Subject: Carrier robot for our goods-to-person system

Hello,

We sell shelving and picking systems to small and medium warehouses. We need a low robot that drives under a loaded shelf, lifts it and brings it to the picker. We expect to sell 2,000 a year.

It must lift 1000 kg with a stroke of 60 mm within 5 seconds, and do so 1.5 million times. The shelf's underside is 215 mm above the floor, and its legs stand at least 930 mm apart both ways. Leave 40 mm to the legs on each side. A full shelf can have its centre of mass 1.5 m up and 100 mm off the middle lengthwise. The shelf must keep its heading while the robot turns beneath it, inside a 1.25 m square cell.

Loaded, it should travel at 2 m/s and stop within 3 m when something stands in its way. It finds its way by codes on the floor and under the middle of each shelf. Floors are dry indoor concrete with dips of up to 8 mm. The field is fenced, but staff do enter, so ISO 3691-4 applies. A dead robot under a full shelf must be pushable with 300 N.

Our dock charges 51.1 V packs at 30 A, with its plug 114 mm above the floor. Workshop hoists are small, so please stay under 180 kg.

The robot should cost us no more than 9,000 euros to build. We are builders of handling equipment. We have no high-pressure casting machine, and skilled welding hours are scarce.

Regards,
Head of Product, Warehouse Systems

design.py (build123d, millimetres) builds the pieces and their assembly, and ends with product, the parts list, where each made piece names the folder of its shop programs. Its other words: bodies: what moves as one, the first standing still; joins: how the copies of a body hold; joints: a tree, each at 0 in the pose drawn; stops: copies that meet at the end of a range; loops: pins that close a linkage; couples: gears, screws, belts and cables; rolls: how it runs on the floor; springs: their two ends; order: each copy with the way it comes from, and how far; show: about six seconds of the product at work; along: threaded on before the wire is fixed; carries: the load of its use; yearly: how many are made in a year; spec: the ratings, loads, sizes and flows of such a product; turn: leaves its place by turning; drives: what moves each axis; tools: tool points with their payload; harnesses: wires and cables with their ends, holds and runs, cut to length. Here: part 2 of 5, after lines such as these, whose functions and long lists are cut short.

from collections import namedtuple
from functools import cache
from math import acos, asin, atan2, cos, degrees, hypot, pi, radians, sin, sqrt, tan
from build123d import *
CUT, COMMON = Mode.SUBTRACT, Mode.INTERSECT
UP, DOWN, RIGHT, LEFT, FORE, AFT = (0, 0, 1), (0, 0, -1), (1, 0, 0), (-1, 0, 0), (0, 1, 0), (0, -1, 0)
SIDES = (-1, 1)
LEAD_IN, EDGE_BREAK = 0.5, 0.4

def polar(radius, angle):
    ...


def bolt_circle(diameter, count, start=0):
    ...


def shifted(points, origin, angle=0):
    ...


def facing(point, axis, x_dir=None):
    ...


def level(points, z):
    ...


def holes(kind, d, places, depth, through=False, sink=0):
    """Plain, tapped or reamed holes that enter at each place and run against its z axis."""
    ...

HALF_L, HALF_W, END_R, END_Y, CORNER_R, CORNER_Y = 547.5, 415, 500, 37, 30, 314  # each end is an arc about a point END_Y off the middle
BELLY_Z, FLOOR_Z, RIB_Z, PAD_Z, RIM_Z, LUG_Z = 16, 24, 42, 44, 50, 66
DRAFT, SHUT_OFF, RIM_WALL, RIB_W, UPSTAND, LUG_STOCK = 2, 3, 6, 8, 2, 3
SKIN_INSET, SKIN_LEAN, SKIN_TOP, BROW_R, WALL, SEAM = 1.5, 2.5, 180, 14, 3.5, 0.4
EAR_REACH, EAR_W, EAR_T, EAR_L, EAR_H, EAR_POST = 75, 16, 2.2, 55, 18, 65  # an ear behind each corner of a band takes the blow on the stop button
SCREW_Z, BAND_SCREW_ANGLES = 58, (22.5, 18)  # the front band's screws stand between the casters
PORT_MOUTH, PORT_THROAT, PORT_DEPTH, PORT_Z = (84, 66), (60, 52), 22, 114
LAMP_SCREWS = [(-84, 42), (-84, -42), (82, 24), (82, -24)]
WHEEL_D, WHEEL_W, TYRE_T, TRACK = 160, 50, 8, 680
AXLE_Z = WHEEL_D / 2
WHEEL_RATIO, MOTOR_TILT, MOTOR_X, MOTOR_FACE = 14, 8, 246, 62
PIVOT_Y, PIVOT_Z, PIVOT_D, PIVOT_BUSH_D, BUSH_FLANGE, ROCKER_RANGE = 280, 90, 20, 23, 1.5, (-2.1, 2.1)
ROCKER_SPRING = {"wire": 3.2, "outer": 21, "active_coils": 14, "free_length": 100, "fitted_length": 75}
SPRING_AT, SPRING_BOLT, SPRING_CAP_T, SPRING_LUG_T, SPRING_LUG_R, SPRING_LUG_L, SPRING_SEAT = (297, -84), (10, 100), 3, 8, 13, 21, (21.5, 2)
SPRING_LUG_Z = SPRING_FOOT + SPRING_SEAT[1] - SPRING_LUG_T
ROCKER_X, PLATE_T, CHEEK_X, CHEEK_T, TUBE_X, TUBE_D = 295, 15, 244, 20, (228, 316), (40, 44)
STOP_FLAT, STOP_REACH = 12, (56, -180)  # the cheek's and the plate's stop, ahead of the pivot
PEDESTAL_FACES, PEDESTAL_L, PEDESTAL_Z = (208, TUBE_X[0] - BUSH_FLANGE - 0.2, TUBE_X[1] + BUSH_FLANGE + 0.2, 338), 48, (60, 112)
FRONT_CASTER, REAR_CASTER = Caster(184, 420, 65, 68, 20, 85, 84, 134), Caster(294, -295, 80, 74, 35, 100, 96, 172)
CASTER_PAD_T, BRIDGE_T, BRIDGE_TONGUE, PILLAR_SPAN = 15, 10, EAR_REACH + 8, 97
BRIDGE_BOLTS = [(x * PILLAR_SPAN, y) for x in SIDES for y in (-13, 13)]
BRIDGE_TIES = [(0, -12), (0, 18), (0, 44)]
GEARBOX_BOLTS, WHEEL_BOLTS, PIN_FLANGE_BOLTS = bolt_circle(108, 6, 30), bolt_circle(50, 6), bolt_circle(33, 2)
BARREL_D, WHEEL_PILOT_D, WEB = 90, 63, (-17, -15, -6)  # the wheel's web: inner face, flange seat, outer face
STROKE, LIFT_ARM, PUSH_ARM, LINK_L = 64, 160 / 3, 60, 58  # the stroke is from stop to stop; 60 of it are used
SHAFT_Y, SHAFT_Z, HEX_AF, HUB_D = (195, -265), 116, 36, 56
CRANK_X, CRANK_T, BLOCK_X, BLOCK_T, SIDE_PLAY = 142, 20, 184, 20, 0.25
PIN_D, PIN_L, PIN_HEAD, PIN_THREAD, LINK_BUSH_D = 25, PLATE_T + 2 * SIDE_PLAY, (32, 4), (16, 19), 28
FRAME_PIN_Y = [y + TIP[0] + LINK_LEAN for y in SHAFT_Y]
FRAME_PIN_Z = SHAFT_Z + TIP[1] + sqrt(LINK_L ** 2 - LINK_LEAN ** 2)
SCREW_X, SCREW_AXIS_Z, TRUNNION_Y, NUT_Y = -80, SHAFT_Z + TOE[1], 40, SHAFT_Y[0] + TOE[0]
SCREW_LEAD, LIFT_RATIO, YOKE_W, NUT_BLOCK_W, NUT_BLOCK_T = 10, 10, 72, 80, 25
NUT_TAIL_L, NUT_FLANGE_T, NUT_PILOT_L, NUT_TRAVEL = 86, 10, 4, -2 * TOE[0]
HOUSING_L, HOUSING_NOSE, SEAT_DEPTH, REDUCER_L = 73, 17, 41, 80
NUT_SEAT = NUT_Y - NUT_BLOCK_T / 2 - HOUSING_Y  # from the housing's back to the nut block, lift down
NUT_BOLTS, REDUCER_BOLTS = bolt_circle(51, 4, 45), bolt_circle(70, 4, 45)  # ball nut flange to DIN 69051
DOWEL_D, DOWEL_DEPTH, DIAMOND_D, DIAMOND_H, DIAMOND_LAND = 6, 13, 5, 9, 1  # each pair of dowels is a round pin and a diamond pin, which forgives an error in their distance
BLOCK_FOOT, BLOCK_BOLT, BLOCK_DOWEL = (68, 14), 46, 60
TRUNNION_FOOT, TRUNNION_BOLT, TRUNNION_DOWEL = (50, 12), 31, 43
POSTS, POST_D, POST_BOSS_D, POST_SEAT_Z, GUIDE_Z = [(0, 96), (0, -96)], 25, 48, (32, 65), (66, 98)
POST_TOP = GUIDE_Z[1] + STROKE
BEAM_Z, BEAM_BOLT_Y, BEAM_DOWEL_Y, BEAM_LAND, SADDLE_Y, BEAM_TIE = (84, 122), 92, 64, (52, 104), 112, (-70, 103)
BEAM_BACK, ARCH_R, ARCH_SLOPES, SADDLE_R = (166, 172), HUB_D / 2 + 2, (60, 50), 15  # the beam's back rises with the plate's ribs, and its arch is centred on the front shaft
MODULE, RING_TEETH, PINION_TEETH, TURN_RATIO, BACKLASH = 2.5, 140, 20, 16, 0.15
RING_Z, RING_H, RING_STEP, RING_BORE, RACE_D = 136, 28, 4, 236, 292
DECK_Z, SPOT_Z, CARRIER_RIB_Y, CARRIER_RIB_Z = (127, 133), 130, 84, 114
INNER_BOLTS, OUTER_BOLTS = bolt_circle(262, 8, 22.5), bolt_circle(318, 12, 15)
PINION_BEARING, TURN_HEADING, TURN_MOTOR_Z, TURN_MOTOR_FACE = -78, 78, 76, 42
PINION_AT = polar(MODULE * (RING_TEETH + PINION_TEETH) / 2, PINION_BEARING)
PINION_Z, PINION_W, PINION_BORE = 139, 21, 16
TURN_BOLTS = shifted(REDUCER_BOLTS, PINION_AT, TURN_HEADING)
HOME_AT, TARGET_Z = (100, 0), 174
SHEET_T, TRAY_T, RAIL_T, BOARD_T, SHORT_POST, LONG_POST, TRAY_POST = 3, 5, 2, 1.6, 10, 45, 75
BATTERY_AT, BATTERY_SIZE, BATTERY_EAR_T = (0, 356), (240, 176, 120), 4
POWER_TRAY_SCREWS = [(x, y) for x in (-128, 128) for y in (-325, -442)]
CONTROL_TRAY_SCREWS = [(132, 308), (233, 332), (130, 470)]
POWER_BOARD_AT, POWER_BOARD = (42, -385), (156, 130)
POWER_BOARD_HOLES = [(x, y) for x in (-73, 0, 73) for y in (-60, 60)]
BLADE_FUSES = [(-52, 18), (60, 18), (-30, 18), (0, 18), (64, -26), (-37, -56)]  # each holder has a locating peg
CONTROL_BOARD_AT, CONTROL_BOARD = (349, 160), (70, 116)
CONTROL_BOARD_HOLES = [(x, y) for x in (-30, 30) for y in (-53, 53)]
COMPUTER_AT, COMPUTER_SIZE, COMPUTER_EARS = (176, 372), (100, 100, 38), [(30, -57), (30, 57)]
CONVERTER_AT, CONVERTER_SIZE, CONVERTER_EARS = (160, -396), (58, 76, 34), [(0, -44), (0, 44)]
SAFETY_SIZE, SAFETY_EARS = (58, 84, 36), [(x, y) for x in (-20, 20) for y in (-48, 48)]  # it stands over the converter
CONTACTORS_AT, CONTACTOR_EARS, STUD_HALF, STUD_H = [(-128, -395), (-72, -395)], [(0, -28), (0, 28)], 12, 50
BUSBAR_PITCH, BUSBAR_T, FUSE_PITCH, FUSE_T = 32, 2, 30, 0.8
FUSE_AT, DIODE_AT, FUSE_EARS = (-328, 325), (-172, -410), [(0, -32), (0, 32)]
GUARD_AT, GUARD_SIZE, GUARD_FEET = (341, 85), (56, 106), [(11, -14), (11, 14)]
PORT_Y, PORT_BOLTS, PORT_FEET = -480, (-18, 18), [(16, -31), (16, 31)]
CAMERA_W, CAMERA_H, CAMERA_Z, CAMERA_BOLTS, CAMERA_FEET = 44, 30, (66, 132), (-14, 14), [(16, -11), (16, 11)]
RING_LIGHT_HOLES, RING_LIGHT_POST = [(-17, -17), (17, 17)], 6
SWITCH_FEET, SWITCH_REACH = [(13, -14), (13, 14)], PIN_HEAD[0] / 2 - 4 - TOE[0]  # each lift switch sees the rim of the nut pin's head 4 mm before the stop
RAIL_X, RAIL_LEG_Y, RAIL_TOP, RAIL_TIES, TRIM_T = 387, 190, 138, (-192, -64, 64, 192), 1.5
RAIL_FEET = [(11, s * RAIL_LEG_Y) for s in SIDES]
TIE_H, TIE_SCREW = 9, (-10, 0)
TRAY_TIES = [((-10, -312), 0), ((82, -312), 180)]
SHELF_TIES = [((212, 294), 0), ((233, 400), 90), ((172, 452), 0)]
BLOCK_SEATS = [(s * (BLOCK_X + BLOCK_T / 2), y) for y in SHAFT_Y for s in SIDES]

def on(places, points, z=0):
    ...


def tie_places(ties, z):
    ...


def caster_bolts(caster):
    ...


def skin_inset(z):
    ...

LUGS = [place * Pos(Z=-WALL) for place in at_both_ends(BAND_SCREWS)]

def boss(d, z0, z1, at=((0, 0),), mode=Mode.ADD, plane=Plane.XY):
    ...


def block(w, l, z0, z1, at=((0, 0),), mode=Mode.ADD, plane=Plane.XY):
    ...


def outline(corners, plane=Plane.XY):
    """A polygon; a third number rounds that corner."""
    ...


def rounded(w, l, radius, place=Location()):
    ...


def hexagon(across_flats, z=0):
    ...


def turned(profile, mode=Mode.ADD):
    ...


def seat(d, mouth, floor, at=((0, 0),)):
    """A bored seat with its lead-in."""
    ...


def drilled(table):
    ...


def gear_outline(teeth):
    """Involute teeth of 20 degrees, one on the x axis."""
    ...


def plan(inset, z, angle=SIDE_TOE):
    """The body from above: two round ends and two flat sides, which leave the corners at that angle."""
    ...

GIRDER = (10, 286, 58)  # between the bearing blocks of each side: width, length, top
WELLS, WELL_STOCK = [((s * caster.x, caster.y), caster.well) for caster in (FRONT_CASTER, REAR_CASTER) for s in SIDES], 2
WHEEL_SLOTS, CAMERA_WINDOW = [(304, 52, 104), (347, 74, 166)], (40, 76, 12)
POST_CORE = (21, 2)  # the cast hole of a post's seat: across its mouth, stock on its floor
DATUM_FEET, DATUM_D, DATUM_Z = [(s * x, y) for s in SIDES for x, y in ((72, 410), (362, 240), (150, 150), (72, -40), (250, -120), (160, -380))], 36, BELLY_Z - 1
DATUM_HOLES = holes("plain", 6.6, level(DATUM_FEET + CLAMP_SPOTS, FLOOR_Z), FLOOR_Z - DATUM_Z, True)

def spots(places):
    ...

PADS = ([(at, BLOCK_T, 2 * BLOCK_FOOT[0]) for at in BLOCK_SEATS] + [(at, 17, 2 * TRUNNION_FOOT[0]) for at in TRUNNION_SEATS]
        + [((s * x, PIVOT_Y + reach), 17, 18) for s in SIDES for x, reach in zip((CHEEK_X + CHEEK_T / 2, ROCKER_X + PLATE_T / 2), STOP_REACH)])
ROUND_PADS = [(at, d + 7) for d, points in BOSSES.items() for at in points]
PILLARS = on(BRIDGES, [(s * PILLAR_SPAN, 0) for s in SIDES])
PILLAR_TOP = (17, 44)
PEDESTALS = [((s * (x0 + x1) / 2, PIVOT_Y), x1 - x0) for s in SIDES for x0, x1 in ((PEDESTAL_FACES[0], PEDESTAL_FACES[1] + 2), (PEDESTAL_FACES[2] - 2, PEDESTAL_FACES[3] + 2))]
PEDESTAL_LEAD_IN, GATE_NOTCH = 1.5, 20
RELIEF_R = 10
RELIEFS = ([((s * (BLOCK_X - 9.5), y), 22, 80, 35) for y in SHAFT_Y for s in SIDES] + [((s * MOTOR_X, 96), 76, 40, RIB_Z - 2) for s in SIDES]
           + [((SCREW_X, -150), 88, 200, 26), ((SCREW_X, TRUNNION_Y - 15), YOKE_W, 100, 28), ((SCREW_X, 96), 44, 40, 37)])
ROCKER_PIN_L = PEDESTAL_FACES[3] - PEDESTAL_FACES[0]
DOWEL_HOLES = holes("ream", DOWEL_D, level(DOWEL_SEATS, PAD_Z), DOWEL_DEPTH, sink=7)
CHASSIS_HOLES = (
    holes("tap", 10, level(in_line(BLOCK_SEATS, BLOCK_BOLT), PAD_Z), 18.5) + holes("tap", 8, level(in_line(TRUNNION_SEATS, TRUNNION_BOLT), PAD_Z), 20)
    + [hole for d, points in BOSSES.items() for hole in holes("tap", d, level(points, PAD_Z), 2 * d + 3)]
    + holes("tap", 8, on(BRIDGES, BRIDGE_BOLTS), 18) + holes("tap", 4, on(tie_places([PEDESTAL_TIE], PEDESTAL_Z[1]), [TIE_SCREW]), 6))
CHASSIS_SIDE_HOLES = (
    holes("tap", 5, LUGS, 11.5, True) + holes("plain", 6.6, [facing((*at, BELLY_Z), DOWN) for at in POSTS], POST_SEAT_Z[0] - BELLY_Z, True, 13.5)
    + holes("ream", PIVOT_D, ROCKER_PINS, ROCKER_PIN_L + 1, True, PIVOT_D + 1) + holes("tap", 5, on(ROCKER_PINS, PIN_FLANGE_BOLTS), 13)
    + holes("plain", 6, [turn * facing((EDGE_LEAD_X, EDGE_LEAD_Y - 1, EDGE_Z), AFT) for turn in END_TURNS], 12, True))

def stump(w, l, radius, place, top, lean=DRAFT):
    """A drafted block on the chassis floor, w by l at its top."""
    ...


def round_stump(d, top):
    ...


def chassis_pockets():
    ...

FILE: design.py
def chassis_casting(stock=0):
    """The ribbed tray as cast; stock is added on the faces that are milled."""
    rim_inset = (RIM_Z - BELLY_Z) * tan(radians(DRAFT)) + RIM_WALL
    pads = [stump(w, l, 4, Pos(*at), PAD_Z + stock) for at, w, l in PADS] + [Pos(*at) * round_stump(d, PAD_Z + stock) for at, d in ROUND_PADS]
    pillars = [stump(*PILLAR_TOP, 5, place, REAR_CASTER.height + stock) for place in PILLARS] + [Pos(*at) * round_stump(POST_BOSS_D, POST_SEAT_Z[1] + stock) for at in POSTS]
    pedestals = [stump(w, PEDESTAL_L, 4, Pos(*at), PEDESTAL_Z[1] + stock, 1.5) for at, w in PEDESTALS]
    girders = [stump(*GIRDER[:2], 4, Pos(x, sum(SHAFT_Y) / 2), GIRDER[2]) for x, _ in BLOCK_SEATS[:2]]
    lugs = [stump(16, 10.4 + LUG_STOCK, 3, place * Pos(Y=LUG_Z - SCREW_Z) * Rot(X=SKIN_LEAN - 90) * Pos(Y=5.2 - LUG_STOCK / 2), LUG_Z, SKIN_LEAN) for place in LUGS]
    with BuildPart() as pockets:
        extrude([f if f.normal_at().Z < 0 else -f for f in chassis_pockets()], RIB_Z - FLOOR_Z, taper=DRAFT)
        fillet(pockets.edges().group_by(Axis.Z)[0], 3)
    with BuildPart() as chassis:
        extrude(plan(0, BELLY_Z), RIM_Z + UPSTAND - BELLY_Z, taper=DRAFT)
        extrude(Pos(Z=RIM_Z + UPSTAND) * Rot(X=180) * plan(rim_inset, 0), RIM_Z + UPSTAND - RIB_Z, taper=DRAFT, mode=CUT)
        add(pockets.part, mode=CUT)
        add(pads + pillars + pedestals + girders + lugs)
        openings = [rounded(w, l, 10, Pos(s * x, 0, BELLY_Z)) for x, w, l in WHEEL_SLOTS for s in SIDES]
        extrude(openings, FLOOR_Z - BELLY_Z + 1, taper=-DRAFT, mode=CUT)
        for at, d in WELLS:
            with Locations((*at, (BELLY_Z + RIB_Z) / 2)):
                Cone(d / 2 - WELL_STOCK - 1, d / 2 - WELL_STOCK, RIB_Z - BELLY_Z, mode=CUT)
        with Locations(*level(POSTS, (sum(POST_SEAT_Z) + POST_CORE[1] + stock) / 2)):
            Cone(POST_CORE[0] / 2 - 1.5, POST_CORE[0] / 2, POST_SEAT_Z[1] + stock - POST_SEAT_Z[0] - POST_CORE[1], mode=CUT)
        with Locations(*level(DATUM_FEET, (DATUM_Z - stock + BELLY_Z) / 2)):
            Cone(DATUM_D / 2 - stock, DATUM_D / 2 + BELLY_Z - DATUM_Z, BELLY_Z - DATUM_Z + stock)
    return chassis.part


LEDGE_INSET = skin_inset(RIM_Z + UPSTAND) + WALL


def make_chassis():
    """The covers stand on a milled ledge, outside the upstand that it leaves, and are screwed to the milled faces of the lugs."""
    (_, inner, outer, outside), (low, top) = PEDESTAL_FACES, PEDESTAL_Z
    with BuildPart() as ledge:
        block(1000, 1200, RIM_Z, LUG_Z)
        extrude(plan(LEDGE_INSET, RIM_Z), LUG_Z - RIM_Z, mode=CUT)
        block(GATE_NOTCH, 30, RIM_Z, LUG_Z, bolt_circle(2 * (END_R + END_Y), 2, 90))
    with BuildPart() as chassis:
        add(chassis_casting())
        add(ledge.part, mode=CUT)
        for place in LUGS:
            block(24, 20, 0, LUG_STOCK, [(0, RIM_Z + UPSTAND + 11 - SCREW_Z)], CUT, Plane(place))
        fork = [(inner, low), (outer, low), (outer, top - PEDESTAL_LEAD_IN), (outer + PEDESTAL_LEAD_IN, top), (inner - PEDESTAL_LEAD_IN, top), (inner, top - PEDESTAL_LEAD_IN)]
        for s in SIDES:
            extrude(Pos(Y=PIVOT_Y) * outline([(s * x, z) for x, z in fork], Plane.XZ), PEDESTAL_L, both=True, mode=CUT)
            block(10, 2 * PEDESTAL_L, low, top, [(s * (outside + 5), PIVOT_Y)], CUT)
        for at, d in WELLS:
            boss(d, BELLY_Z, PAD_Z, [at], CUT)
        extrude([rounded(w, l, RELIEF_R, Pos(*at, floor)) for at, w, l, floor in RELIEFS], PAD_Z - FLOOR_Z, mode=CUT)
        extrude(rounded(*CAMERA_WINDOW, Pos(Z=BELLY_Z)), FLOOR_Z - BELLY_Z, mode=CUT)
        seat(POST_D, *POST_SEAT_Z[::-1], POSTS)
        drilled(DATUM_HOLES + DOWEL_HOLES + CHASSIS_HOLES + CHASSIS_SIDE_HOLES)
    return chassis.part


# ================================================================ running gear
# Pieces cut from plate lie with their outline in XY: x forward, y up, and z to the robot's right.
def blank(shape, thickness, openings=()):
    extrude(shape, thickness, dir=UP)
    for d, points in openings:
        boss(d, 0, thickness, points, CUT)


def round_hull(*circles):
    """The outline drawn tight round circles (x, y, radius), listed anticlockwise."""
    spans = []
    for (x0, y0, r0), (x1, y1, r1) in zip(circles, [*circles[1:], circles[0]]):
        angle = degrees(atan2(y1 - y0, x1 - x0) - acos((r0 - r1) / hypot(x1 - x0, y1 - y0)))
        spans.append((angle, *shifted([polar(r0, angle)], (x0, y0)), *shifted([polar(r1, angle)], (x1, y1))))
    with BuildSketch() as shape:
        with BuildLine():
            for k, (x, y, r) in enumerate(circles):
                CenterArc((x, y), r, spans[k - 1][0], (spans[k][0] - spans[k - 1][0]) % 360)
                Line(*spans[k][1:])
        make_face()
    return shape.face()


# The rocker's plate and cheek are drawn about the pivot. They are welded against the shoulders of its hub, which is then reamed for the bushes.
TUBE_L = TUBE_X[1] - TUBE_X[0]
AXLE_AT, PAD_UP, PAD_HALF = (-PIVOT_Y, AXLE_Z - PIVOT_Z), FRONT_CASTER.height + CASTER_PAD_T - PIVOT_Z, FRONT_CASTER.plate / 2 + 3
ROCKER_PLATE_HOLES = holes("plain", 6.6, level(shifted(GEARBOX_BOLTS, AXLE_AT, MOTOR_TILT), PLATE_T), PLATE_T, True)
TUBE_HOLE = holes("ream", PIVOT_BUSH_D, [Pos(Z=TUBE_L)], TUBE_L, True)
TUBE_SHOULDERS = (CHEEK_X + CHEEK_T - TUBE_X[0], ROCKER_X - TUBE_X[0])


def stop_flat(k):
    """Lies level on its pad at that end of the rocker's range."""
    return shifted([(STOP_REACH[k] + s * STOP_FLAT / 2, PAD_Z - PIVOT_Z) for s in SIDES], (0, 0), -ROCKER_RANGE[k])


def make_rocker_plate():
    toe = stop_flat(1)
    arm = [(AXLE_AT[0], -38), (toe[0][0] - 8, -35, 8), *toe, (toe[1][0] + 10, -30, 10), (0, -26), (0, 26), (AXLE_AT[0], 22)]
    y, z = SPRING_AT[1] + SPRING_LUG_L - PIVOT_Y, SPRING_LUG_Z - PIVOT_Z
    heel = [AXLE_AT, (y + 6, z + 22), (y, z + 12, 4), (y, z), (y - 8, z), (y - 8, z - 8, 4), (y + 24, z - 26)]  # the spring lug lies in its step
    with BuildPart() as plate:
        boss(124, 0, PLATE_T, [AXLE_AT])
        boss(60, 0, PLATE_T)
        blank(outline(heel), PLATE_T)
        blank(outline(arm), PLATE_T, [(BARREL_D, [AXLE_AT]), (TUBE_D[0], [(0, 0)])])
        drilled(ROCKER_PLATE_HOLES)
    return plate.part


def make_rocker_cheek():
    """The rocker's front arm; it stands on the caster pad, with a 6 mm fillet weld all round."""
    toe, heel = stop_flat(0), FRONT_CASTER.y - PAD_HALF - PIVOT_Y
    corners = [(0, -26), (toe[0][0] - 14, -26, 8), *toe, (heel - 18, -18, 10), (heel, -13, 3), (heel, PAD_UP), (heel + 56, PAD_UP), (heel + 56, PAD_UP + 14, 6),
               (heel, PAD_UP + 38, 30), (heel - 46, 22, 30), (0, 26)]
    with BuildPart() as cheek:
        boss(56, 0, CHEEK_T)
        blank(outline(corners), CHEEK_T, [(TUBE_D[0], [(0, 0)])])
    return cheek.part


def tube_end(k):
    """The outside of one end of the rocker's hub, from its face to its shoulder."""
    face, way, spigot = (0, TUBE_L)[k], -SIDES[k], TUBE_D[0] / 2 - 0.03
    return [(spigot - 1, face), (spigot, face + way), (spigot, TUBE_SHOULDERS[k]), (TUBE_D[1] / 2, TUBE_SHOULDERS[k])]


def make_rocker_hub():
    bore = PIVOT_BUSH_D / 2
    with BuildPart() as hub:
        turned([(bore, LEAD_IN), (bore + LEAD_IN, 0), *tube_end(0), *tube_end(1)[::-1], (bore + LEAD_IN, TUBE_L), (bore, TUBE_L - LEAD_IN)])
    return hub.part


CASTER_PAD_HOLES = holes("plain", 9, level(caster_bolts(FRONT_CASTER), CASTER_PAD_T), CASTER_PAD_T, True)


def make_caster_pad():
    outer = CHEEK_X + CHEEK_T + 8 - FRONT_CASTER.x
    corners = [(-PAD_HALF, -PAD_HALF, 12), (outer, -PAD_HALF, 4), (outer, 12, 8), (PAD_HALF, PAD_HALF, 14), (-PAD_HALF, PAD_HALF, 12)]
    with BuildPart() as pad:
        blank(outline(corners), CASTER_PAD_T)
        drilled(CASTER_PAD_HOLES)
    return pad.part


def make_spring_lug():
    with BuildPart() as lug:
        block(2 * SPRING_LUG_R, SPRING_LUG_L, 0, SPRING_LUG_T, [(0, SPRING_LUG_L / 2)])
        boss(2 * SPRING_LUG_R, 0, SPRING_LUG_T)
        boss(SPRING_BOLT[0] + 6, 0, SPRING_LUG_T, mode=CUT)
        boss(SPRING_SEAT[0], SPRING_LUG_T - SPRING_SEAT[1], SPRING_LUG_T, mode=CUT)
    return lug.part


SPRING_BORE = ROCKER_SPRING["outer"] - 2 * ROCKER_SPRING["wire"]
SPRING_CAP_D, SPRING_CAP_BORE, SPRING_SPIGOT_R, SPRING_SPIGOT_L = 22, SPRING_BOLT[0] + 0.2, SPRING_BORE / 2 - 0.3, 6
SPRING_SPIGOT = [(SPRING_SPIGOT_R - LEAD_IN, -SPRING_SPIGOT_L), (SPRING_SPIGOT_R, LEAD_IN - SPRING_SPIGOT_L), (SPRING_SPIGOT_R, 0), (SPRING_CAP_D / 2, 0)]


def make_rocker_spring():
    return ring(ROCKER_SPRING["outer"], SPRING_BORE, ROCKER_SPRING["fitted_length"])


def make_spring_cap():
    with BuildPart() as cap:
        turned([(SPRING_CAP_BORE / 2, -SPRING_SPIGOT_L), *SPRING_SPIGOT, (SPRING_CAP_D / 2, SPRING_CAP_T), (SPRING_CAP_BORE / 2, SPRING_CAP_T)])
    return cap.part


BRIDGE_HOLES = holes("tap", 4, level(BRIDGE_TIES, BRIDGE_T), BRIDGE_T, True) + holes("tap", 5, [Pos(0, -EAR_REACH, BRIDGE_T)], BRIDGE_T, True)


def make_caster_bridge():
    end, side = PILLAR_SPAN + 11, REAR_CASTER.plate / 2 + 2
    half = [(8, -BRIDGE_TONGUE, 7), (14, -side, 5), (side, -side, 14), (end, -22, 8), (end, 22, 8), (side, side, 14)]
    with BuildPart() as bridge:
        blank(outline(half + [(-x, y, r) for x, y, r in half[::-1]]), BRIDGE_T, [(9, caster_bolts(REAR_CASTER) + BRIDGE_BOLTS)])
        drilled(BRIDGE_HOLES)
    return bridge.part


ROCKER_PIN_R, PIN_FLANGE = PIVOT_D / 2 - 0.02, (44, 5)
ROCKER_PIN = [(0, ROCKER_PIN_L), (ROCKER_PIN_R - 1, ROCKER_PIN_L), (ROCKER_PIN_R, ROCKER_PIN_L - 2), (ROCKER_PIN_R, 0), (PIN_FLANGE[0] / 2, 0), (PIN_FLANGE[0] / 2, -PIN_FLANGE[1]), (0, -PIN_FLANGE[1])]
ROCKER_PIN_HOLES = holes("plain", 5.5, [facing((*at, -PIN_FLANGE[1]), DOWN) for at in PIN_FLANGE_BOLTS], PIN_FLANGE[1], True)


def make_rocker_pin():
    with BuildPart() as pin:
        turned(ROCKER_PIN)
        drilled(ROCKER_PIN_HOLES)
    return pin.part


RIM_R, HUB_EYE_D, WHEEL_HOLE_D, WHEEL_HOLES = WHEEL_D / 2 - TYRE_T, 34, 22, bolt_circle(96, 6, 30)
HUB_HOLES = holes("plain", 6.6, level(WHEEL_BOLTS, WEB[2]), WEB[2] - WEB[1], True) + holes("plain", WHEEL_HOLE_D, level(WHEEL_HOLES, WEB[2] - 2), WEB[2] - WEB[0] - 2, True)
# The tyre is keyed to the rim: grooves hold it sideways, and a row of dimples carries the torque.
RIM_GROOVES, RIM_GROOVE = (-17, 17), (6, 1.5)
RIM_DIMPLES = holes("plain", 6, [Rot(Z=30 * k) * facing((RIM_R, 0, 0), RIGHT) for k in range(12)], 1.5)


def hub_inside():
    """The two cast sides of the rim and web: inboard from the pilot out, outboard from the rim in."""
    half = WHEEL_W / 2
    return ([(RIM_R - 6.2, WEB[0], 3), (RIM_R - 5, -half)], [(RIM_R - 5, half), (RIM_R - 6.2, WEB[2] - 2, 3), (35, WEB[2] - 2), (33, WEB[2])])


def rim_edge(side):
    """The chamfer from one face of the rim to its outside."""
    return [(RIM_R - LEAD_IN, side * WHEEL_W / 2), (RIM_R, side * (WHEEL_W / 2 - LEAD_IN))]


def make_wheel_hub():
    pilot = WHEEL_PILOT_D / 2
    inboard, outboard = hub_inside()
    with BuildPart() as hub:
        turned([(HUB_EYE_D / 2, WEB[1]), (pilot, WEB[1]), (pilot, WEB[0]), *inboard, *rim_edge(-1), *rim_edge(1)[::-1], *outboard, (HUB_EYE_D / 2, WEB[2])])
        for z in RIM_GROOVES:
            add(Pos(Z=z - RIM_GROOVE[0] / 2) * ring(WHEEL_D, 2 * (RIM_R - RIM_GROOVE[1]), RIM_GROOVE[0]), mode=CUT)
        drilled(HUB_HOLES + RIM_DIMPLES)
    return hub.part


def make_tyre():
    half, tread = WHEEL_W / 2 - 1, WHEEL_D / 2
    with BuildPart() as tyre:
        turned([(RIM_R - 4, -half), (tread - 0.4, -half, 3), (tread, 0), (tread - 0.4, half, 3), (RIM_R - 4, half)])
        add(make_wheel_hub(), mode=CUT)
    return tyre.part


# ================================================================ lift
HEX_HOLE = HEX_AF + 0.06


def set_screw_hole(thickness):
    return holes("tap", 8, [facing((0, HUB_D / 2, thickness / 2), FORE)], (HUB_D - HEX_AF) / 2, True)


CRANK_HOLES = holes("tap", PIN_THREAD[0], level([(LIFT_ARM, 0), (0, -PUSH_ARM)], CRANK_T), CRANK_T, True) + set_screw_hole(CRANK_T)
EYE_R = 20


def make_bell_crank():
    with BuildPart() as crank:
        for tip in ((LIFT_ARM, 0), (0, -PUSH_ARM)):
            blank(round_hull((0, 0, HUB_D / 2), (*tip, 16)), CRANK_T)
        extrude(hexagon(HEX_HOLE), CRANK_T, mode=CUT)
        drilled(CRANK_HOLES)
    return crank.part


def make_lever():
    with BuildPart() as lever:
        blank(round_hull((0, 0, HUB_D / 2), (0, -PUSH_ARM, EYE_R)), PLATE_T)
        extrude(hexagon(HEX_HOLE), PLATE_T, mode=CUT)
        seat(LINK_BUSH_D, PLATE_T, 0, [(0, -PUSH_ARM)])
        drilled(set_screw_hole(PLATE_T))
    return lever.part


TIE_ROD_L = SHAFT_Y[0] - SHAFT_Y[1]


def eye_bar(length, width):
    ends = [(0, 0), (length, 0)]
    with BuildPart() as bar:
        with BuildSketch() as shape:
            Rectangle(length, width, align=(Align.MIN, Align.CENTER))
            with Locations(*ends):
                Circle(EYE_R)
            fillet([v for v in shape.vertices() if abs(abs(v.Y) - width / 2) < 0.01], 10)
        extrude(amount=PLATE_T)
        seat(LINK_BUSH_D, PLATE_T, 0, ends)
    return bar.part


def make_link():
    return eye_bar(LINK_L, 24)


def make_tie_rod():
    return eye_bar(TIE_ROD_L, 15)


PIN_RELIEF, PIN_SOCKET = (13.8, 2.65), (10, 7)


def pin_profile(stock=0):
    """From the thread's tip to the head; stock is left on the journal for grinding."""
    (head_d, head_h), (thread_d, thread_l), journal = PIN_HEAD, PIN_THREAD, PIN_D / 2 - 0.015 + stock
    tip = PIN_L + thread_l
    return [(0, tip), (thread_d / 2 - 1.2, tip), (thread_d / 2, tip - 1.2), (thread_d / 2, PIN_L), (journal - LEAD_IN, PIN_L), (journal, PIN_L - LEAD_IN),
            (journal, 0), (head_d / 2, 0), (head_d / 2, -head_h), (0, -head_h)]


PIN_SOCKET_HOLE = holes("plain", PIN_SOCKET[0], [facing((0, 0, -PIN_HEAD[1]), DOWN)], PIN_SOCKET[1] + 2)


def make_link_pin():
    with BuildPart() as pin:
        turned(pin_profile())
        turned([(PIN_RELIEF[0] / 2, PIN_L), (9, PIN_L), (9, PIN_L + PIN_RELIEF[1]), (PIN_RELIEF[0] / 2, PIN_L + PIN_RELIEF[1])], CUT)
        drilled(PIN_SOCKET_HOLE)
        extrude(hexagon(PIN_SOCKET[0] + 0.1, -PIN_HEAD[1]), PIN_SOCKET[1], mode=CUT)
    return pin.part


BEARING_D, BEARING_BORE, BEARING_W, END_FLOAT = 52, 25, 15, 0.6  # 6205 with C3 clearance; each outer ring slides in its seat
SHAFT_END, HEX_END = BLOCK_X + BEARING_W + 1, CRANK_X + CRANK_T + 2
JOURNAL_R, BEARING_SEAT = BEARING_BORE / 2 + 0.005, BEARING_D + 0.02  # k6 and H7


def shaft_tip(stock=0):
    journal = JOURNAL_R + stock
    return [(0, SHAFT_END), (JOURNAL_R - 0.8, SHAFT_END), (journal, SHAFT_END - 0.8 - stock), (journal, BLOCK_X), (16, BLOCK_X), (16, HEX_END + 5), (21, HEX_END)]


def make_cross_shaft():
    with BuildPart() as shaft:
        extrude(hexagon(HEX_AF), SHAFT_END, both=True)
        turned(shaft_tip() + [(r, -z) for r, z in shaft_tip()[::-1]], COMMON)
    return shaft.part


def foot_holes(height, foot, bolt, bolt_d, dowel, thickness):
    return (holes("plain", bolt_d + 1, [facing((s * bolt, -height, thickness / 2), AFT) for s in SIDES], foot[1], True)
            + [hole for s, d in zip(SIDES, (DOWEL_D, DIAMOND_D)) for hole in holes("ream", d, [facing((s * dowel, foot[1] - height, thickness / 2), FORE)], foot[1], True, sink=d + 1)])


def pedestal_outline(height, foot, radius, stock=0):
    half, top = foot[0], foot[1] - height
    right = [(half, -height - stock), (half, top, 2), (radius, top, 3), (radius, 0)]
    with BuildSketch() as shape:
        add(outline(right + [(-c[0], *c[1:]) for c in right[::-1]]))
        Circle(radius)
    return shape.face()


BLOCK_H, TRUNNION_H = SHAFT_Z - PAD_Z, SCREW_AXIS_Z - PAD_Z
BLOCK_SHAPE, TRUNNION_SHAPE, BLOCK_EYE = (BLOCK_H, BLOCK_FOOT, 34), (TRUNNION_H, TRUNNION_FOOT, EYE_R + 2), 46
BLOCK_HOLES = foot_holes(BLOCK_H, BLOCK_FOOT, BLOCK_BOLT, 10, BLOCK_DOWEL, BLOCK_T)
TRUNNION_HOLES = foot_holes(TRUNNION_H, TRUNNION_FOOT, TRUNNION_BOLT, 8, TRUNNION_DOWEL, PLATE_T)


def make_bearing_block():
    with BuildPart() as body:
        blank(pedestal_outline(*BLOCK_SHAPE), BLOCK_T, [(BLOCK_EYE, [(0, 0)])])
        seat(BEARING_SEAT, BLOCK_T, BLOCK_T - BEARING_W - END_FLOAT)
        drilled(BLOCK_HOLES)
    return body.part


def make_trunnion_block():
    with BuildPart() as body:
        blank(pedestal_outline(*TRUNNION_SHAPE), PLATE_T)
        seat(LINK_BUSH_D, PLATE_T, 0)
        drilled(TRUNNION_HOLES)
    return body.part


def yoke_holes(width, z, bore):
    return holes("tap", PIN_THREAD[0], [facing((s * width / 2, 0, z), (s, 0, 0)) for s in SIDES], (width - bore) / 2 + 3, True)


NUT_D = 40
NUT_BLOCK_HOLES = yoke_holes(NUT_BLOCK_W, NUT_BLOCK_T / 2, NUT_D) + holes("tap", 6, level(NUT_BOLTS, NUT_BLOCK_T), 14)


def nut_block_outline(stock=0):
    with BuildSketch() as shape:
        Circle(31)
        Rectangle(70, 52, mode=COMMON)
        Rectangle(NUT_BLOCK_W + 2 * stock, 30)
    return shape.face()


def make_nut_block():
    with BuildPart() as body:
        blank(nut_block_outline(), NUT_BLOCK_T)
        seat(NUT_D, NUT_BLOCK_T, 0)
        drilled(NUT_BLOCK_HOLES)
    return body.part


THRUST_D, THRUST_W, THRUST_LAND, THRUST_RELIEF = 47, 28, 30.8, (41, 3)  # a pair of 7204 bearings; only the outer ring meets the seat's floor
SCREW_PASS_D, REDUCER_PILOT, SUPPORT_WASHER = 28, (60, 3), (28, 20, 2)  # the pilot of a size 80 reducer; the washer is to DIN 988
HOUSING_SECTION = [(sx * x, sy * y, r) for sx, sy in ((1, 1), (-1, 1), (-1, -1), (1, -1)) for x, y, r in [(YOKE_W / 2 + 1, 15, 1), (32, 20, 1), (32, 33, 4)][::sx * sy]]
HOUSING_HOLES = yoke_holes(YOKE_W, HOUSING_NOSE, SCREW_PASS_D)
HOUSING_GRIP = 20  # under the heads of the reducer's screws
COVER_TUBE, COVER_SEAT = (45, 41), (44, HOUSING_L + NUT_TAIL_L + NUT_FLANGE_T - NUT_SEAT)


def make_screw_housing():
    with BuildPart() as housing:
        blank(outline(HOUSING_SECTION), HOUSING_L, [(SCREW_PASS_D, [(0, 0)]), (6.6, REDUCER_BOLTS)])
        block(YOKE_W, YOKE_W, 0, HOUSING_L, mode=COMMON)
        boss(THRUST_RELIEF[0], HOUSING_L - SEAT_DEPTH - THRUST_RELIEF[1], HOUSING_L, mode=CUT)
        seat(REDUCER_PILOT[0], HOUSING_L, HOUSING_L - REDUCER_PILOT[1])
        seat(THRUST_D, HOUSING_L - REDUCER_PILOT[1], HOUSING_L - SEAT_DEPTH)
        seat(COVER_SEAT[0], 0, COVER_SEAT[1])
        boss(11, 0, HOUSING_L - HOUSING_GRIP, REDUCER_BOLTS, CUT)
        drilled(HOUSING_HOLES)
    return housing.part


SPACER = (THRUST_D - 0.2, 39, SEAT_DEPTH - THRUST_W - REDUCER_PILOT[1])


def ring(outer, inner, height):
    with BuildPart() as part:
        boss(outer, 0, height)
        boss(inner, 0, height, mode=CUT)
    return part.part


def make_bearing_spacer():
    return ring(*SPACER)


# The ball nut runs between the housing and a washer, so that the motor's full force at either stop stays inside the actuator.
# The screw is shut in at every height: behind the nut by a tube, in which the nut's tail slides, and ahead of it by a spiral cover.
COVER_TUBE_L, COVER_SPIGOT_R = NUT_TRAVEL + 6, COVER_SEAT[0] / 2 + 0.04
COVER_SPIGOT = [(COVER_SPIGOT_R - LEAD_IN, 0), (COVER_SPIGOT_R, LEAD_IN), (COVER_SPIGOT_R, COVER_SEAT[1] + 1), (COVER_TUBE[0] / 2, COVER_SEAT[1] + 2)]
STOP_WASHER = (47, 8)
STOP_WASHER_HOLE = holes("plain", 11, [Pos(Z=STOP_WASHER[1])], STOP_WASHER[1], True, sink=22.5)


def make_cover_tube():
    outer, inner = [d / 2 for d in COVER_TUBE]
    with BuildPart() as tube:
        turned([(inner, 0), *COVER_SPIGOT, (outer, COVER_TUBE_L), (inner, COVER_TUBE_L)])
    return tube.part


def make_stop_washer():
    with BuildPart() as washer:
        boss(STOP_WASHER[0], 0, STOP_WASHER[1])
        drilled(STOP_WASHER_HOLE)
    return washer.part


POST_HOLE = holes("tap", 6, [facing((0, 0, POST_SEAT_Z[0]), DOWN)], 12)


def post_profile(stock=0):
    """A plain shaft, with no shoulder to crack at; its foot is ground 0.08 larger for the press."""
    shank, foot, (low, high) = POST_D / 2 - 0.02 + stock, POST_D / 2 + 0.02 + stock, POST_SEAT_Z
    return [(0, POST_TOP), (shank - 1 - stock, POST_TOP), (shank, POST_TOP - 1 - stock), (shank, high + 1), (foot, high + 1), (foot, low + 0.2 + stock), (foot - 0.2 - stock, low), (0, low)]


def make_guide_post():
    with BuildPart() as post:
        turned(post_profile())
        drilled(POST_HOLE)
    return post.part


END_WASHER = (32, 4)
END_WASHER_HOLE = holes("plain", 6.6, [Pos(Z=END_WASHER[1])], END_WASHER[1], True, sink=13.5)

def make_end_washer():
    with BuildPart() as washer:
        boss(END_WASHER[0], 0, END_WASHER[1])
        drilled(END_WASHER_HOLE)
    return washer.part


BEAM_HOLES = (holes("tap", PIN_THREAD[0], level([(y, FRAME_PIN_Z) for y in FRAME_PIN_Y], CRANK_T), CRANK_T, True)
              + holes("tap", 8, [facing((s * BEAM_BOLT_Y, BEAM_Z[1], CRANK_T / 2), FORE) for s in SIDES], 15)
              + holes("ream", DOWEL_D, [facing((s * BEAM_DOWEL_Y, BEAM_Z[1], CRANK_T / 2), FORE) for s in SIDES], DOWEL_DEPTH, sink=7)
              + holes("tap", 4, [facing((BEAM_TIE[0] + TIE_SCREW[0], BEAM_TIE[1], 0), DOWN)], 10))


def beam_outline(stock=0):
    """It dips under the slewing ring and arches over the front bell crank; the carrier sits on two milled lands."""
    (low, land), (front, rear), (near, far), (rise, fall) = BEAM_Z, FRAME_PIN_Y, BEAM_LAND, ARCH_SLOPES
    chin, tail = FRAME_PIN_Z - 17, 159
    saddle = [(SADDLE_Y + 4, land - 5, SADDLE_R), (far, land), (far - stock, land + stock), (near + stock, land + stock), (near, land), (near - 3, land - 1.5)]
    saddle = list(dict.fromkeys(saddle + [(-c[0], *c[1:]) for c in saddle[::-1]]))
    y, z = shifted([polar(ARCH_R / cos(radians(rise + fall) / 2), 90 + (rise - fall) / 2)], (SHAFT_Y[0], SHAFT_Z))[0]
    arch = [(y - (z - low) / tan(radians(rise)), low, 20), (y, z, ARCH_R), (y + (z - chin) / tan(radians(fall)), chin, 10)]
    return outline([(-SADDLE_Y - 20, low, 30), *arch, (front + 17, chin, 14), (front + 17, BEAM_BACK[1], 18), (146, BEAM_BACK[0], 20), *saddle,
                    (-170, tail, 30), (rear - 17, tail, 16), (rear - 17, FRAME_PIN_Z - 13, 14)])


def make_lift_beam():
    with BuildPart() as beam:
        blank(beam_outline(), CRANK_T)
        drilled(BEAM_HOLES)
    return beam.part


BEAM_BOLTS, BEAM_DOWELS = [[(sx * (CRANK_X + CRANK_T / 2), sy * y) for sx in SIDES for sy in SIDES] for y in (BEAM_BOLT_Y, BEAM_DOWEL_Y)]
CARRIER_HOLES = (holes("tap", 8, level(INNER_BOLTS, RING_Z), 22, True) + holes("tap", 12, [Pos(*HOME_AT, DECK_Z[1])], DECK_Z[1] - DECK_Z[0], True)
                 + holes("plain", 9, level(BEAM_BOLTS, SPOT_Z), SPOT_Z - BEAM_Z[1], True) + holes("plain", 5.5, level(TURN_BOLTS, SPOT_Z), SPOT_Z - BEAM_Z[1], True)
                 + [hole for k, d in enumerate((DOWEL_D, DIAMOND_D)) for hole in holes("ream", d, level(BEAM_DOWELS[k::2], DECK_Z[1]), DECK_Z[1] - BEAM_Z[1], True)])
CLAMP_HOLES = holes("plain", 6.6, [facing((*at, DECK_Z[0]), DOWN) for at in bolt_circle(140, 4, 45)], DECK_Z[1] - DECK_Z[0], True)  # hold it on the milling fixture
GUIDE_BUSH_D, GUIDE_RELIEF_D, TURN_PILOT_D, CAMERA_WELL_D, EAR_R = 28, 34, 50, 90, 44
RING_SEAT_R, RING_PILOT_H, SPOT_FACES = (RING_BORE / 2 - 0.05, RACE_D / 2 - 1), 2, [(15, BEAM_BOLTS), (11, TURN_BOLTS)]


def carrier_casting(stock=0):
    """Parted at the deck's top face; stock is added on the ring seat and under the feet and the ear."""
    (under, top), foot, (pilot, seat_r) = DECK_Z, BEAM_Z[1] - stock, RING_SEAT_R
    with BuildSketch() as deck:
        RectangleRounded(2 * (CRANK_X + CRANK_T + 2), 2 * SADDLE_Y - 4, 10)
        Circle(seat_r + 5)
        add(round_hull((*polar(100, PINION_BEARING), EAR_R + 20), (*PINION_AT, EAR_R)))
    with BuildPart() as cross_ribs:  # they carry the ring's load out into the feet
        section = outline([(-11, under), (-10, CARRIER_RIB_Z), (10, CARRIER_RIB_Z), (11, under)], Plane.YZ)
        extrude([Pos(Y=s * CARRIER_RIB_Y) * section for s in SIDES], CRANK_X + 1, both=True)
        ramp = [(CRANK_X - 14, CARRIER_RIB_Z), (CRANK_X - 2, BEAM_Z[1] + 0.5), (CRANK_X + 2, BEAM_Z[1] + 0.5), (CRANK_X + 2, top)]
        extrude(outline(ramp + [(-x, z) for x, z in ramp[::-1]], Plane.XZ), SADDLE_Y, both=True, mode=COMMON)
    with BuildPart() as carrier:
        extrude(Pos(Z=under) * deck.face(), top - under)
        draft(carrier.faces().filter_by(lambda f: abs(f.normal_at().Z) < 0.1), Plane.XY.offset(top), -1.1)
        for s in SIDES:
            feet = [rounded(CRANK_T + 1, 60, 8, Pos(k * (CRANK_X + CRANK_T / 2), s * (SADDLE_Y - 34), under) * Rot(X=180)) for k in SIDES]
            extrude(feet, under - foot, taper=DRAFT)
        add(cross_ribs.part)
        turned([(0, 100), (pilot + 6, 100), (pilot + 4, under), (0, under)], CUT)
        with Locations((*PINION_AT, (under + foot) / 2)):
            Cone(EAR_R - 1.5, EAR_R - 1, under - foot)
        turned([(pilot - 2, under), (pilot + 1, under - 3), (pilot + 2, CARRIER_RIB_Z), (CRANK_X - 1.5, CARRIER_RIB_Z), (CRANK_X - 1, under)])
        extrude([rounded(28, 24, 4, Pos(0, s * pilot, under) * Rot(X=180)) for s in SIDES], under - CARRIER_RIB_Z, taper=DRAFT)
        crest = RING_Z + RING_PILOT_H
        step = [(seat_r - 0.2, crest)] if stock else [(pilot, crest), (pilot, RING_Z), (seat_r - 0.1, RING_Z)]
        turned([(pilot - 4.3, top), (pilot - 4, crest), *step, (seat_r, top)])
        with Locations(*level(POSTS, (under + GUIDE_Z[0] - stock) / 2)):
            Cone(22, 24, under - GUIDE_Z[0] + stock)
        for d, mouth in ((GUIDE_BUSH_D, GUIDE_Z[0] - stock), (GUIDE_RELIEF_D, top)):  # a core pin from each half of the die
            with Locations(*[facing((*at, (mouth + GUIDE_Z[1]) / 2), UP if mouth > GUIDE_Z[1] else DOWN) for at in POSTS]):
                Cone(d / 2 - 3, d / 2 - 1.5, abs(mouth - GUIDE_Z[1]), mode=CUT)
        turned([(0, under), (CAMERA_WELL_D / 2 + 0.3, under), (CAMERA_WELL_D / 2, top), (0, top)], CUT)
    return carrier.part


def make_ring_carrier():
    with BuildPart() as carrier:
        add(carrier_casting())
        seat(GUIDE_BUSH_D, GUIDE_Z[0], GUIDE_Z[1], POSTS)
        boss(GUIDE_RELIEF_D, GUIDE_Z[1], RING_Z + RING_PILOT_H, POSTS, CUT)
        seat(TURN_PILOT_D, BEAM_Z[1], RING_Z, [PINION_AT])
        for d, points in SPOT_FACES:
            boss(d, SPOT_Z, RING_Z, points, CUT)
        drilled(CARRIER_HOLES + CLAMP_HOLES)
    return carrier.part


PINION_KEY = (5, 10.3)  # DIN 6885 keyway: width, and its floor from the axis


def make_pinion():
    with BuildPart() as pinion:
        blank(gear_outline(PINION_TEETH), PINION_W)
        seat(PINION_BORE, 0, PINION_W)
        block(PINION_KEY[1], PINION_KEY[0], 0, PINION_W, [(PINION_KEY[1] / 2, 0)], CUT)
    return pinion.part


# ================================================================ sheet metal and boards
def angle_bracket(t, foot, upright, bends):
    """An upright at x = 0 (drawn in YZ) and feet toward +x, bent at an inside radius of t; bends lists each one's middle and width."""
    with BuildPart() as bracket:
        extrude(Plane.YZ * upright, t, dir=RIGHT)
        for y, width in bends:
            revolve(outline([(0, y - width / 2), (t, y - width / 2), (t, y + width / 2), (0, y + width / 2)], Plane.XY.offset(2 * t)), Axis((2 * t, 0, 2 * t), AFT), 90)
            blank(outline([(2 * t, y - width / 2), (foot, y - width / 2, 3), (foot, y + width / 2, 3), (2 * t, y + width / 2)]), t)
    return bracket.part


def plain_bracket(width, height, foot, feet, openings):
    upright = outline([(-width / 2, 2 * SHEET_T), (width / 2, 2 * SHEET_T), (width / 2, height, 5), (-width / 2, height, 5)])
    with BuildPart() as bracket:
        add(angle_bracket(SHEET_T, foot, upright, [(0, width)]))
        boss(5.5, 0, SHEET_T, feet, CUT)
        for d, points in openings:
            boss(d, 0, SHEET_T, [(y, z - PAD_Z) for y, z in points], CUT, Plane.YZ)
    return bracket.part


CAMERA_MIDS = (CAMERA_Z[0] + CAMERA_H / 2, CAMERA_Z[1] - CAMERA_H / 2)


def make_camera_bracket():
    with BuildPart() as bracket:
        add(plain_bracket(42, CAMERA_Z[1] - PAD_Z, 24, CAMERA_FEET, [(3.4, [(y, z) for y in CAMERA_BOLTS for z in CAMERA_MIDS])]))
        extrude(Plane.YZ * rounded(12, 100, 5, Pos(Y=CAMERA_MIDS[0] - PAD_Z + 44)), SHEET_T, mode=CUT)  # the leads drop in from above
    return bracket.part


def make_switch_bracket():
    return plain_bracket(2 * SWITCH_REACH + 26, SCREW_AXIS_Z + 14 - PAD_Z, 24, SWITCH_FEET, [(12.4, [(s * SWITCH_REACH, SCREW_AXIS_Z) for s in SIDES])])


def make_port_bracket():
    return plain_bracket(76, PORT_Z + 26 - PAD_Z, 24, PORT_FEET, [(5.5, [(y, PORT_Z) for y in PORT_BOLTS])])


def make_cable_rail():
    top, leg, end = RAIL_TOP - PAD_Z, 30, RAIL_LEG_Y + 15
    right = [(end - leg, top - 24, 8), (end - leg, 2 * RAIL_T), (end, 2 * RAIL_T), (end, top, 6)]
    with BuildSketch() as upright:
        add(outline(right + [(-c[0], *c[1:]) for c in right[::-1]]))
        with Locations(*[(y, top - 8) for y in RAIL_TIES]):
            SlotOverall(10, 4, mode=CUT)
    with BuildPart() as rail:
        add(angle_bracket(RAIL_T, 17, upright.face(), [(y, leg) for _, y in RAIL_FEET]))
        boss(5.5, 0, RAIL_T, RAIL_FEET, CUT)
    return rail.part


def make_splash_guard():
    """Stands before and behind each tyre."""
    half, top = GUARD_SIZE[0] / 2, GUARD_SIZE[1]
    with BuildPart() as guard:
        add(angle_bracket(RAIL_T, 17, outline([(-half, 2 * RAIL_T), (half, 2 * RAIL_T), (half, top, 6), (-half, top, 6)]), [(0, 2 * half)]))
        boss(5.5, 0, RAIL_T, GUARD_FEET, CUT)
    return guard.part


def tray_holes(by_size):
    return [hole for d, points in by_size.items() for hole in holes("tap", d, level(points, TRAY_T), TRAY_T, True)]


POWER_UNIT_SCREWS = [*shifted(CONVERTER_EARS, CONVERTER_AT), *shifted(FUSE_EARS, DIODE_AT), *[p for at in CONTACTORS_AT for p in shifted(CONTACTOR_EARS, at)]]
POWER_POSTS, SAFETY_POSTS = shifted(POWER_BOARD_HOLES, POWER_BOARD_AT), shifted(SAFETY_EARS, CONVERTER_AT)
POWER_TRAY_HOLES = tray_holes({3: POWER_POSTS + SAFETY_POSTS, 4: POWER_UNIT_SCREWS + spots(on(tie_places(TRAY_TIES, 0), [TIE_SCREW]))})
CONTROL_TRAY_HOLES = tray_holes({4: shifted(COMPUTER_EARS, COMPUTER_AT) + spots(on(tie_places(SHELF_TIES, 0), [TIE_SCREW]))})


def make_power_tray():
    right = [(190, -452, 8), (190, -338, 6), (137, -338, 4), (137, -304, 8)]
    with BuildPart() as tray:
        blank(outline(right + [(-x, y, r) for x, y, r in right[::-1]]), TRAY_T, [(5.5, POWER_TRAY_SCREWS)])
        drilled(POWER_TRAY_HOLES)
    return tray.part


def make_control_tray():
    with BuildPart() as tray:
        blank(outline([(123, 286, 8), (240, 286, 8), (240, 424, 12), (176, 477, 12), (123, 477, 7)]), TRAY_T, [(5.5, CONTROL_TRAY_SCREWS)])
        drilled(CONTROL_TRAY_HOLES)
    return tray.part


def make_busbar():
    with BuildPart() as bar:
        blank(rounded(BUSBAR_PITCH + 16, 16, 4), BUSBAR_T, [(6.6, bolt_circle(BUSBAR_PITCH, 2))])
    return bar.part


def bare_board(shape, openings):
    with BuildPart() as board:
        blank(shape, BOARD_T, openings)
    return board.part


def make_power_board():
    return bare_board(rounded(*POWER_BOARD, 3), [(3.2, POWER_BOARD_HOLES), (2.4, BLADE_FUSES)])


def make_control_board():
    return bare_board(rounded(*CONTROL_BOARD, 3), [(3.2, CONTROL_BOARD_HOLES)])


def make_lamp_board():
    upper = [(96, 51, 4), (-92, 51, 3), (-92, 33, 3), (68, 33, 3)]
    return bare_board(outline(upper + [(x, -y, r) for x, y, r in upper[::-1]]), [(3.2, LAMP_SCREWS)])


def make_ring_light():
    return bare_board(rounded(CAMERA_W - 2, CAMERA_W - 2, 3), [(3.2, RING_LIGHT_HOLES), (17, [(0, 0)])])


# ================================================================ standard parts
CAP_HEADS = {3: (5.5, 2.5), 4: (7, 3), 5: (8.5, 4), 6: (10, 5), 8: (13, 6), 10: (16, 8)}  # head diameter, key


def screw(d, length, head, key, socket_z):
    tip = min(0.12 * d, 0.6)
    with BuildPart() as part:
        turned([(0, -length), (d / 2 - tip, -length), (d / 2, tip - length), *head])
        extrude(hexagon(key, socket_z), d + 1, mode=CUT)
    return part.part


@cache
def cap_screw(d, length):  # ISO 4762
    r, key = CAP_HEADS[d][0] / 2, CAP_HEADS[d][1]
    return screw(d, length, [(d / 2, 0), (r, 0), (r, 0.9 * d), (0.9 * r, d), (0, d)], key, 0.45 * d)


@cache
def button_screw(length):  # ISO 7380, M5
    return screw(5, length, [(2.5, 0), (4.75, 0), (4.75, 0.4), (4.3, 1.1), (1.9, 2.75), (0, 2.75)], 3, 0.7)


@cache
def sunk_screw(d, length):  # ISO 10642
    return screw(d, length, [(d / 2, -0.62 * d), (1.12 * d, 0), (0, 0)], {4: 2.5, 6: 4, 10: 6}[d], -0.44 * d)


@cache
def set_screw(d, length):  # ISO 4026
    return screw(d, length, [(d / 2, 0), (0, 0)], d / 2, -d / 2)


@cache
def tapping_screw():  # 2.9 x 9.5
    with BuildPart() as part:
        turned([(0, -9.5), (0.3, -9.5), (1.45, -7.2), (1.45, 0), (2.75, 0), (2.75, 1.4), (1.8, 2.4), (0, 2.4)])
        block(3, 0.7, 1.1, 3, mode=CUT)
        block(0.7, 3, 1.1, 3, mode=CUT)
    return part.part


@cache
def hex_nut(d, across_flats, height):
    with BuildPart() as part:
        blank(hexagon(across_flats), height, [(d, [(0, 0)])])
    return part.part


@cache
def dowel():  # ISO 2338, 6 x 24
    with BuildPart() as part:
        turned([(0, 0), (2.4, 0), (3, 0.6), (3, 23.4), (2.4, 24), (0, 24)])
    return part.part


@cache
def diamond_pin():
    """Its shank is pressed in, and shut in by the piece above; its head bears on two lands, which stand across the line to the round pin."""
    shank, head, land = DOWEL_D / 2 + 0.01, DIAMOND_D / 2 - 0.01, DIAMOND_LAND / 2
    with BuildPart() as part:
        turned([(0, 0), (head, 0), (head, DIAMOND_H - 2), (head - 1, DIAMOND_H), (0, DIAMOND_H)])
        extrude(outline([(head, -land), (head, land), (0, head - land), (-head, land), (-head, -land), (0, land - head)]), DIAMOND_H, mode=COMMON)
        turned([(0, -DOWEL_DEPTH), (shank - 0.6, -DOWEL_DEPTH), (shank, 0.6 - DOWEL_DEPTH), (shank, 0), (0, 0)])
    return part.part


@cache
def board_post(length, d=3):
    with BuildPart() as part:
        blank(hexagon({3: 5.5, 5: 8}[d]), length)
        boss(d, -d - 2, 0)
        boss(d, length - 2 * d - 1, length, mode=CUT)
    return part.part


def shoulder_screw():  # DIN 923, M6 x 4
    with BuildPart() as part:
        turned([(0, -9), (2.4, -9), (3, -8.4), (3, 0), (4, 0), (4, BATTERY_EAR_T + 0.1), (6.5, BATTERY_EAR_T + 0.1), (6.5, 7.2), (0, 7.2)])
        block(14, 1.6, 5.7, 8, mode=CUT)
    return part.part


def spring_bolt():  # ISO 7379, M8
    r, length = SPRING_BOLT[0] / 2, SPRING_BOLT[1]
    return screw(8, 13, [(4, 0), (r, 0), (r, length), (8, length), (8, length + 6.4), (7.4, length + 7), (0, length + 7)], 5, length + 2.8)


def outer_race(outer, land, inner, width):
    """A ball bearing's outer ring with its seals, which lie below its faces."""
    with BuildPart() as race:
        add(ring(outer, inner + 0.08, width))
        for z in (0, width):
            boss(land, z - 0.3, z + 0.3, mode=CUT)
    return race.part


def make_pivot_bush():
    with BuildPart() as bush:
        turned([(10.02, -20), (11.52, -20), (11.52, 0), (15, 0), (15, BUSH_FLANGE), (10.02, BUSH_FLANGE)])
    return bush.part


def make_edge_trim():
    """A rubber channel over the top edge of a cable rail."""
    length = 2 * RAIL_LEG_Y + 18
    with BuildPart() as trim:
        extrude(Plane.XZ * rounded(RAIL_T + 2 * TRIM_T, 7, 1.2, Pos(RAIL_T / 2, TRIM_T - 3.5)), length / 2, both=True)
        block(RAIL_T, length, -7, 0, [(RAIL_T / 2, 0)], CUT)
    return trim.part


def make_tie_mount():
    with BuildPart() as mount:
        blank(rounded(22, 12, 3, Pos(-5, 0)), 3, [(4.5, [TIE_SCREW])])
        block(10, 8, 3, TIE_H)
        block(5.5, 8, 4, TIE_H - 2.5, mode=CUT)
    return mount.part


# ================================================================ bought drives
# A servo's flange face is z = 0, its shaft points to +z and its leads leave on the +y side.
Servo = namedtuple("Servo", "size spigot bolts bolt_d shaft_d shaft_l key stator brake cap")
SERVO_750 = Servo(80, 70, 90, 6, 19, 32, 6, 88, 28, 24)
SERVO_1000 = SERVO_750._replace(stator=102)
SERVO_400 = Servo(60, 50, 70, 5, 14, 27, 5, 70, 25, 30)
FLANGE_T, INPUT_BEARING = 8, (7, 15)


def keyed(d, key, z0, z1, play=0, mode=Mode.ADD, plane=Plane.XY):
    """A shaft end with its DIN 6885 key, or with play the bore that takes it."""
    boss(d + play, z0, z1, mode=mode, plane=plane)
    block(key, key + play, z0, z1, [(d / 2 + 2 + 3 * play - key / 2, 0)], mode, plane)


def servo_section(servo, z0, z1):
    extrude(rounded(servo.size, servo.size, 4, Pos(Z=z0)), z1 - z0)
    corner = servo.size - servo.bolts / sqrt(2) + 2 * servo.bolt_d
    extrude([rounded(corner, corner, 6, Pos(x, y, z0)) for x, y in bolt_circle(servo.size * sqrt(2), 4, 45)], z1 - z0, mode=CUT)


def make_stator(servo):
    with BuildPart() as stator:
        servo_section(servo, -servo.stator, -FLANGE_T)
        extrude(rounded(servo.size, servo.size, 5), -FLANGE_T)
        boss(servo.spigot - 0.04, 0, 3)
        boss(servo.bolt_d + 0.6, -FLANGE_T, 0, bolt_circle(servo.bolts, 4, 45), CUT)
        boss(servo.shaft_d + 0.06, -servo.stator, 3, mode=CUT)
        boss(servo.size / 2 + 1, -servo.stator, -14, mode=CUT)
    return stator.part


def make_rotor(servo):
    with BuildPart() as rotor:
        boss(servo.shaft_d, -servo.stator - servo.brake - 5, 6)
        boss(servo.size / 2, 8 - servo.stator, -18)
        keyed(servo.shaft_d, servo.key, 6, servo.shaft_l)
    return rotor.part


def make_brake(servo):
    with BuildPart() as brake:
        servo_section(servo, -servo.stator - servo.brake, -servo.stator)
        boss(servo.shaft_d + 0.06, -200, 0, mode=CUT)
    return brake.part


def make_encoder(servo, box):
    """The end cap with the encoder; box is the width and height of the lead cover on its side."""
    front = -servo.stator - servo.brake
    with BuildPart() as cap:
        servo_section(servo, front - servo.cap, front)
        boss(servo.size / 2, front - 8, front, mode=CUT)
        block(box[0], box[1], front - servo.cap, front - servo.cap + 22, [(0, (servo.size + box[1]) / 2)])
    return cap.part


WHEEL_LEAD_BOX, LIFT_LEAD_BOX, TURN_LEAD_BOX = (38, 12), (38, 1), (28, 12)


def make_lift_driver():
    with BuildPart() as driver:
        block(38, 24, -SERVO_750.stator - 20, -FLANGE_T - 24, [(0, SERVO_750.size / 2 + 12)])
        block(3, 6, -200, 0, [(x, SERVO_750.size / 2 + 24) for x in range(-15, 16, 6)], CUT)
    return driver.part


def motor_mount(servo, plane):
    """The seat for a servo on a reducer; plane is the motor's own."""
    boss(servo.spigot, 0, 4, mode=CUT, plane=plane)
    boss(servo.shaft_d + 20.06, INPUT_BEARING[0] - 0.03, INPUT_BEARING[1] + 0.03, mode=CUT, plane=plane)
    boss(servo.bolt_d, 0, 14, bolt_circle(servo.bolts, 4, 45), CUT, plane)


def mount_holes(servo, plane):
    return holes("tap", servo.bolt_d, [p * Rot(X=180) for p in on([plane.location], bolt_circle(servo.bolts, 4, 45))], 14)


def make_reducer_input(servo, length, sun=0):
    with BuildPart() as hub:
        boss(servo.shaft_d + 10, 5, length)
        boss(servo.shaft_d + 20, *INPUT_BEARING)
        boss(12, 5, length + sun)
        keyed(servo.shaft_d, servo.key, 5, servo.shaft_l + 1, 0.03, CUT)
    return hub.part


# The wheel gearbox: its flange face is z = 0, the wheel lies toward +z and the motor toward +x.
GEARBOX_MID, GEARBOX_NOSE = MOTOR_X - ROCKER_X, TRACK / 2 + WEB[1] - ROCKER_X
WHEEL_MOTOR_PLANE = Plane((MOTOR_FACE, 0, GEARBOX_MID), x_dir=UP, z_dir=LEFT)
GEARBOX_TIE_X = 30
GEARBOX_TAPS = [facing((GEARBOX_TIE_X + TIE_SCREW[0], s * 40, GEARBOX_MID), (0, s, 0)) for s in SIDES]


def make_wheel_gearbox():
    with BuildPart() as case:
        boss(120, -11, 0)
        turned([(0, 0), (BARREL_D / 2 - 0.02, 0), (BARREL_D / 2 - 0.02, GEARBOX_NOSE - 9), (BARREL_D / 2 - 1, GEARBOX_NOSE - 8), (0, GEARBOX_NOSE - 8)])
        boss(80, GEARBOX_MID - 40, GEARBOX_MID + 40)
        block(MOTOR_FACE, 80, GEARBOX_MID - 40, GEARBOX_MID + 40, [(MOTOR_FACE / 2, 0)])
        boss(6, -11, 0, GEARBOX_BOLTS, CUT)
        boss(55.06, 0, GEARBOX_NOSE, mode=CUT)
        boss(31, GEARBOX_MID - 16, 0, mode=CUT)
        boss(29.06, 0, MOTOR_FACE, mode=CUT, plane=WHEEL_MOTOR_PLANE)
        motor_mount(SERVO_1000, WHEEL_MOTOR_PLANE)
        for place in GEARBOX_TAPS:
            boss(4, -9, 0, mode=CUT, plane=Plane(place))
    return case.part
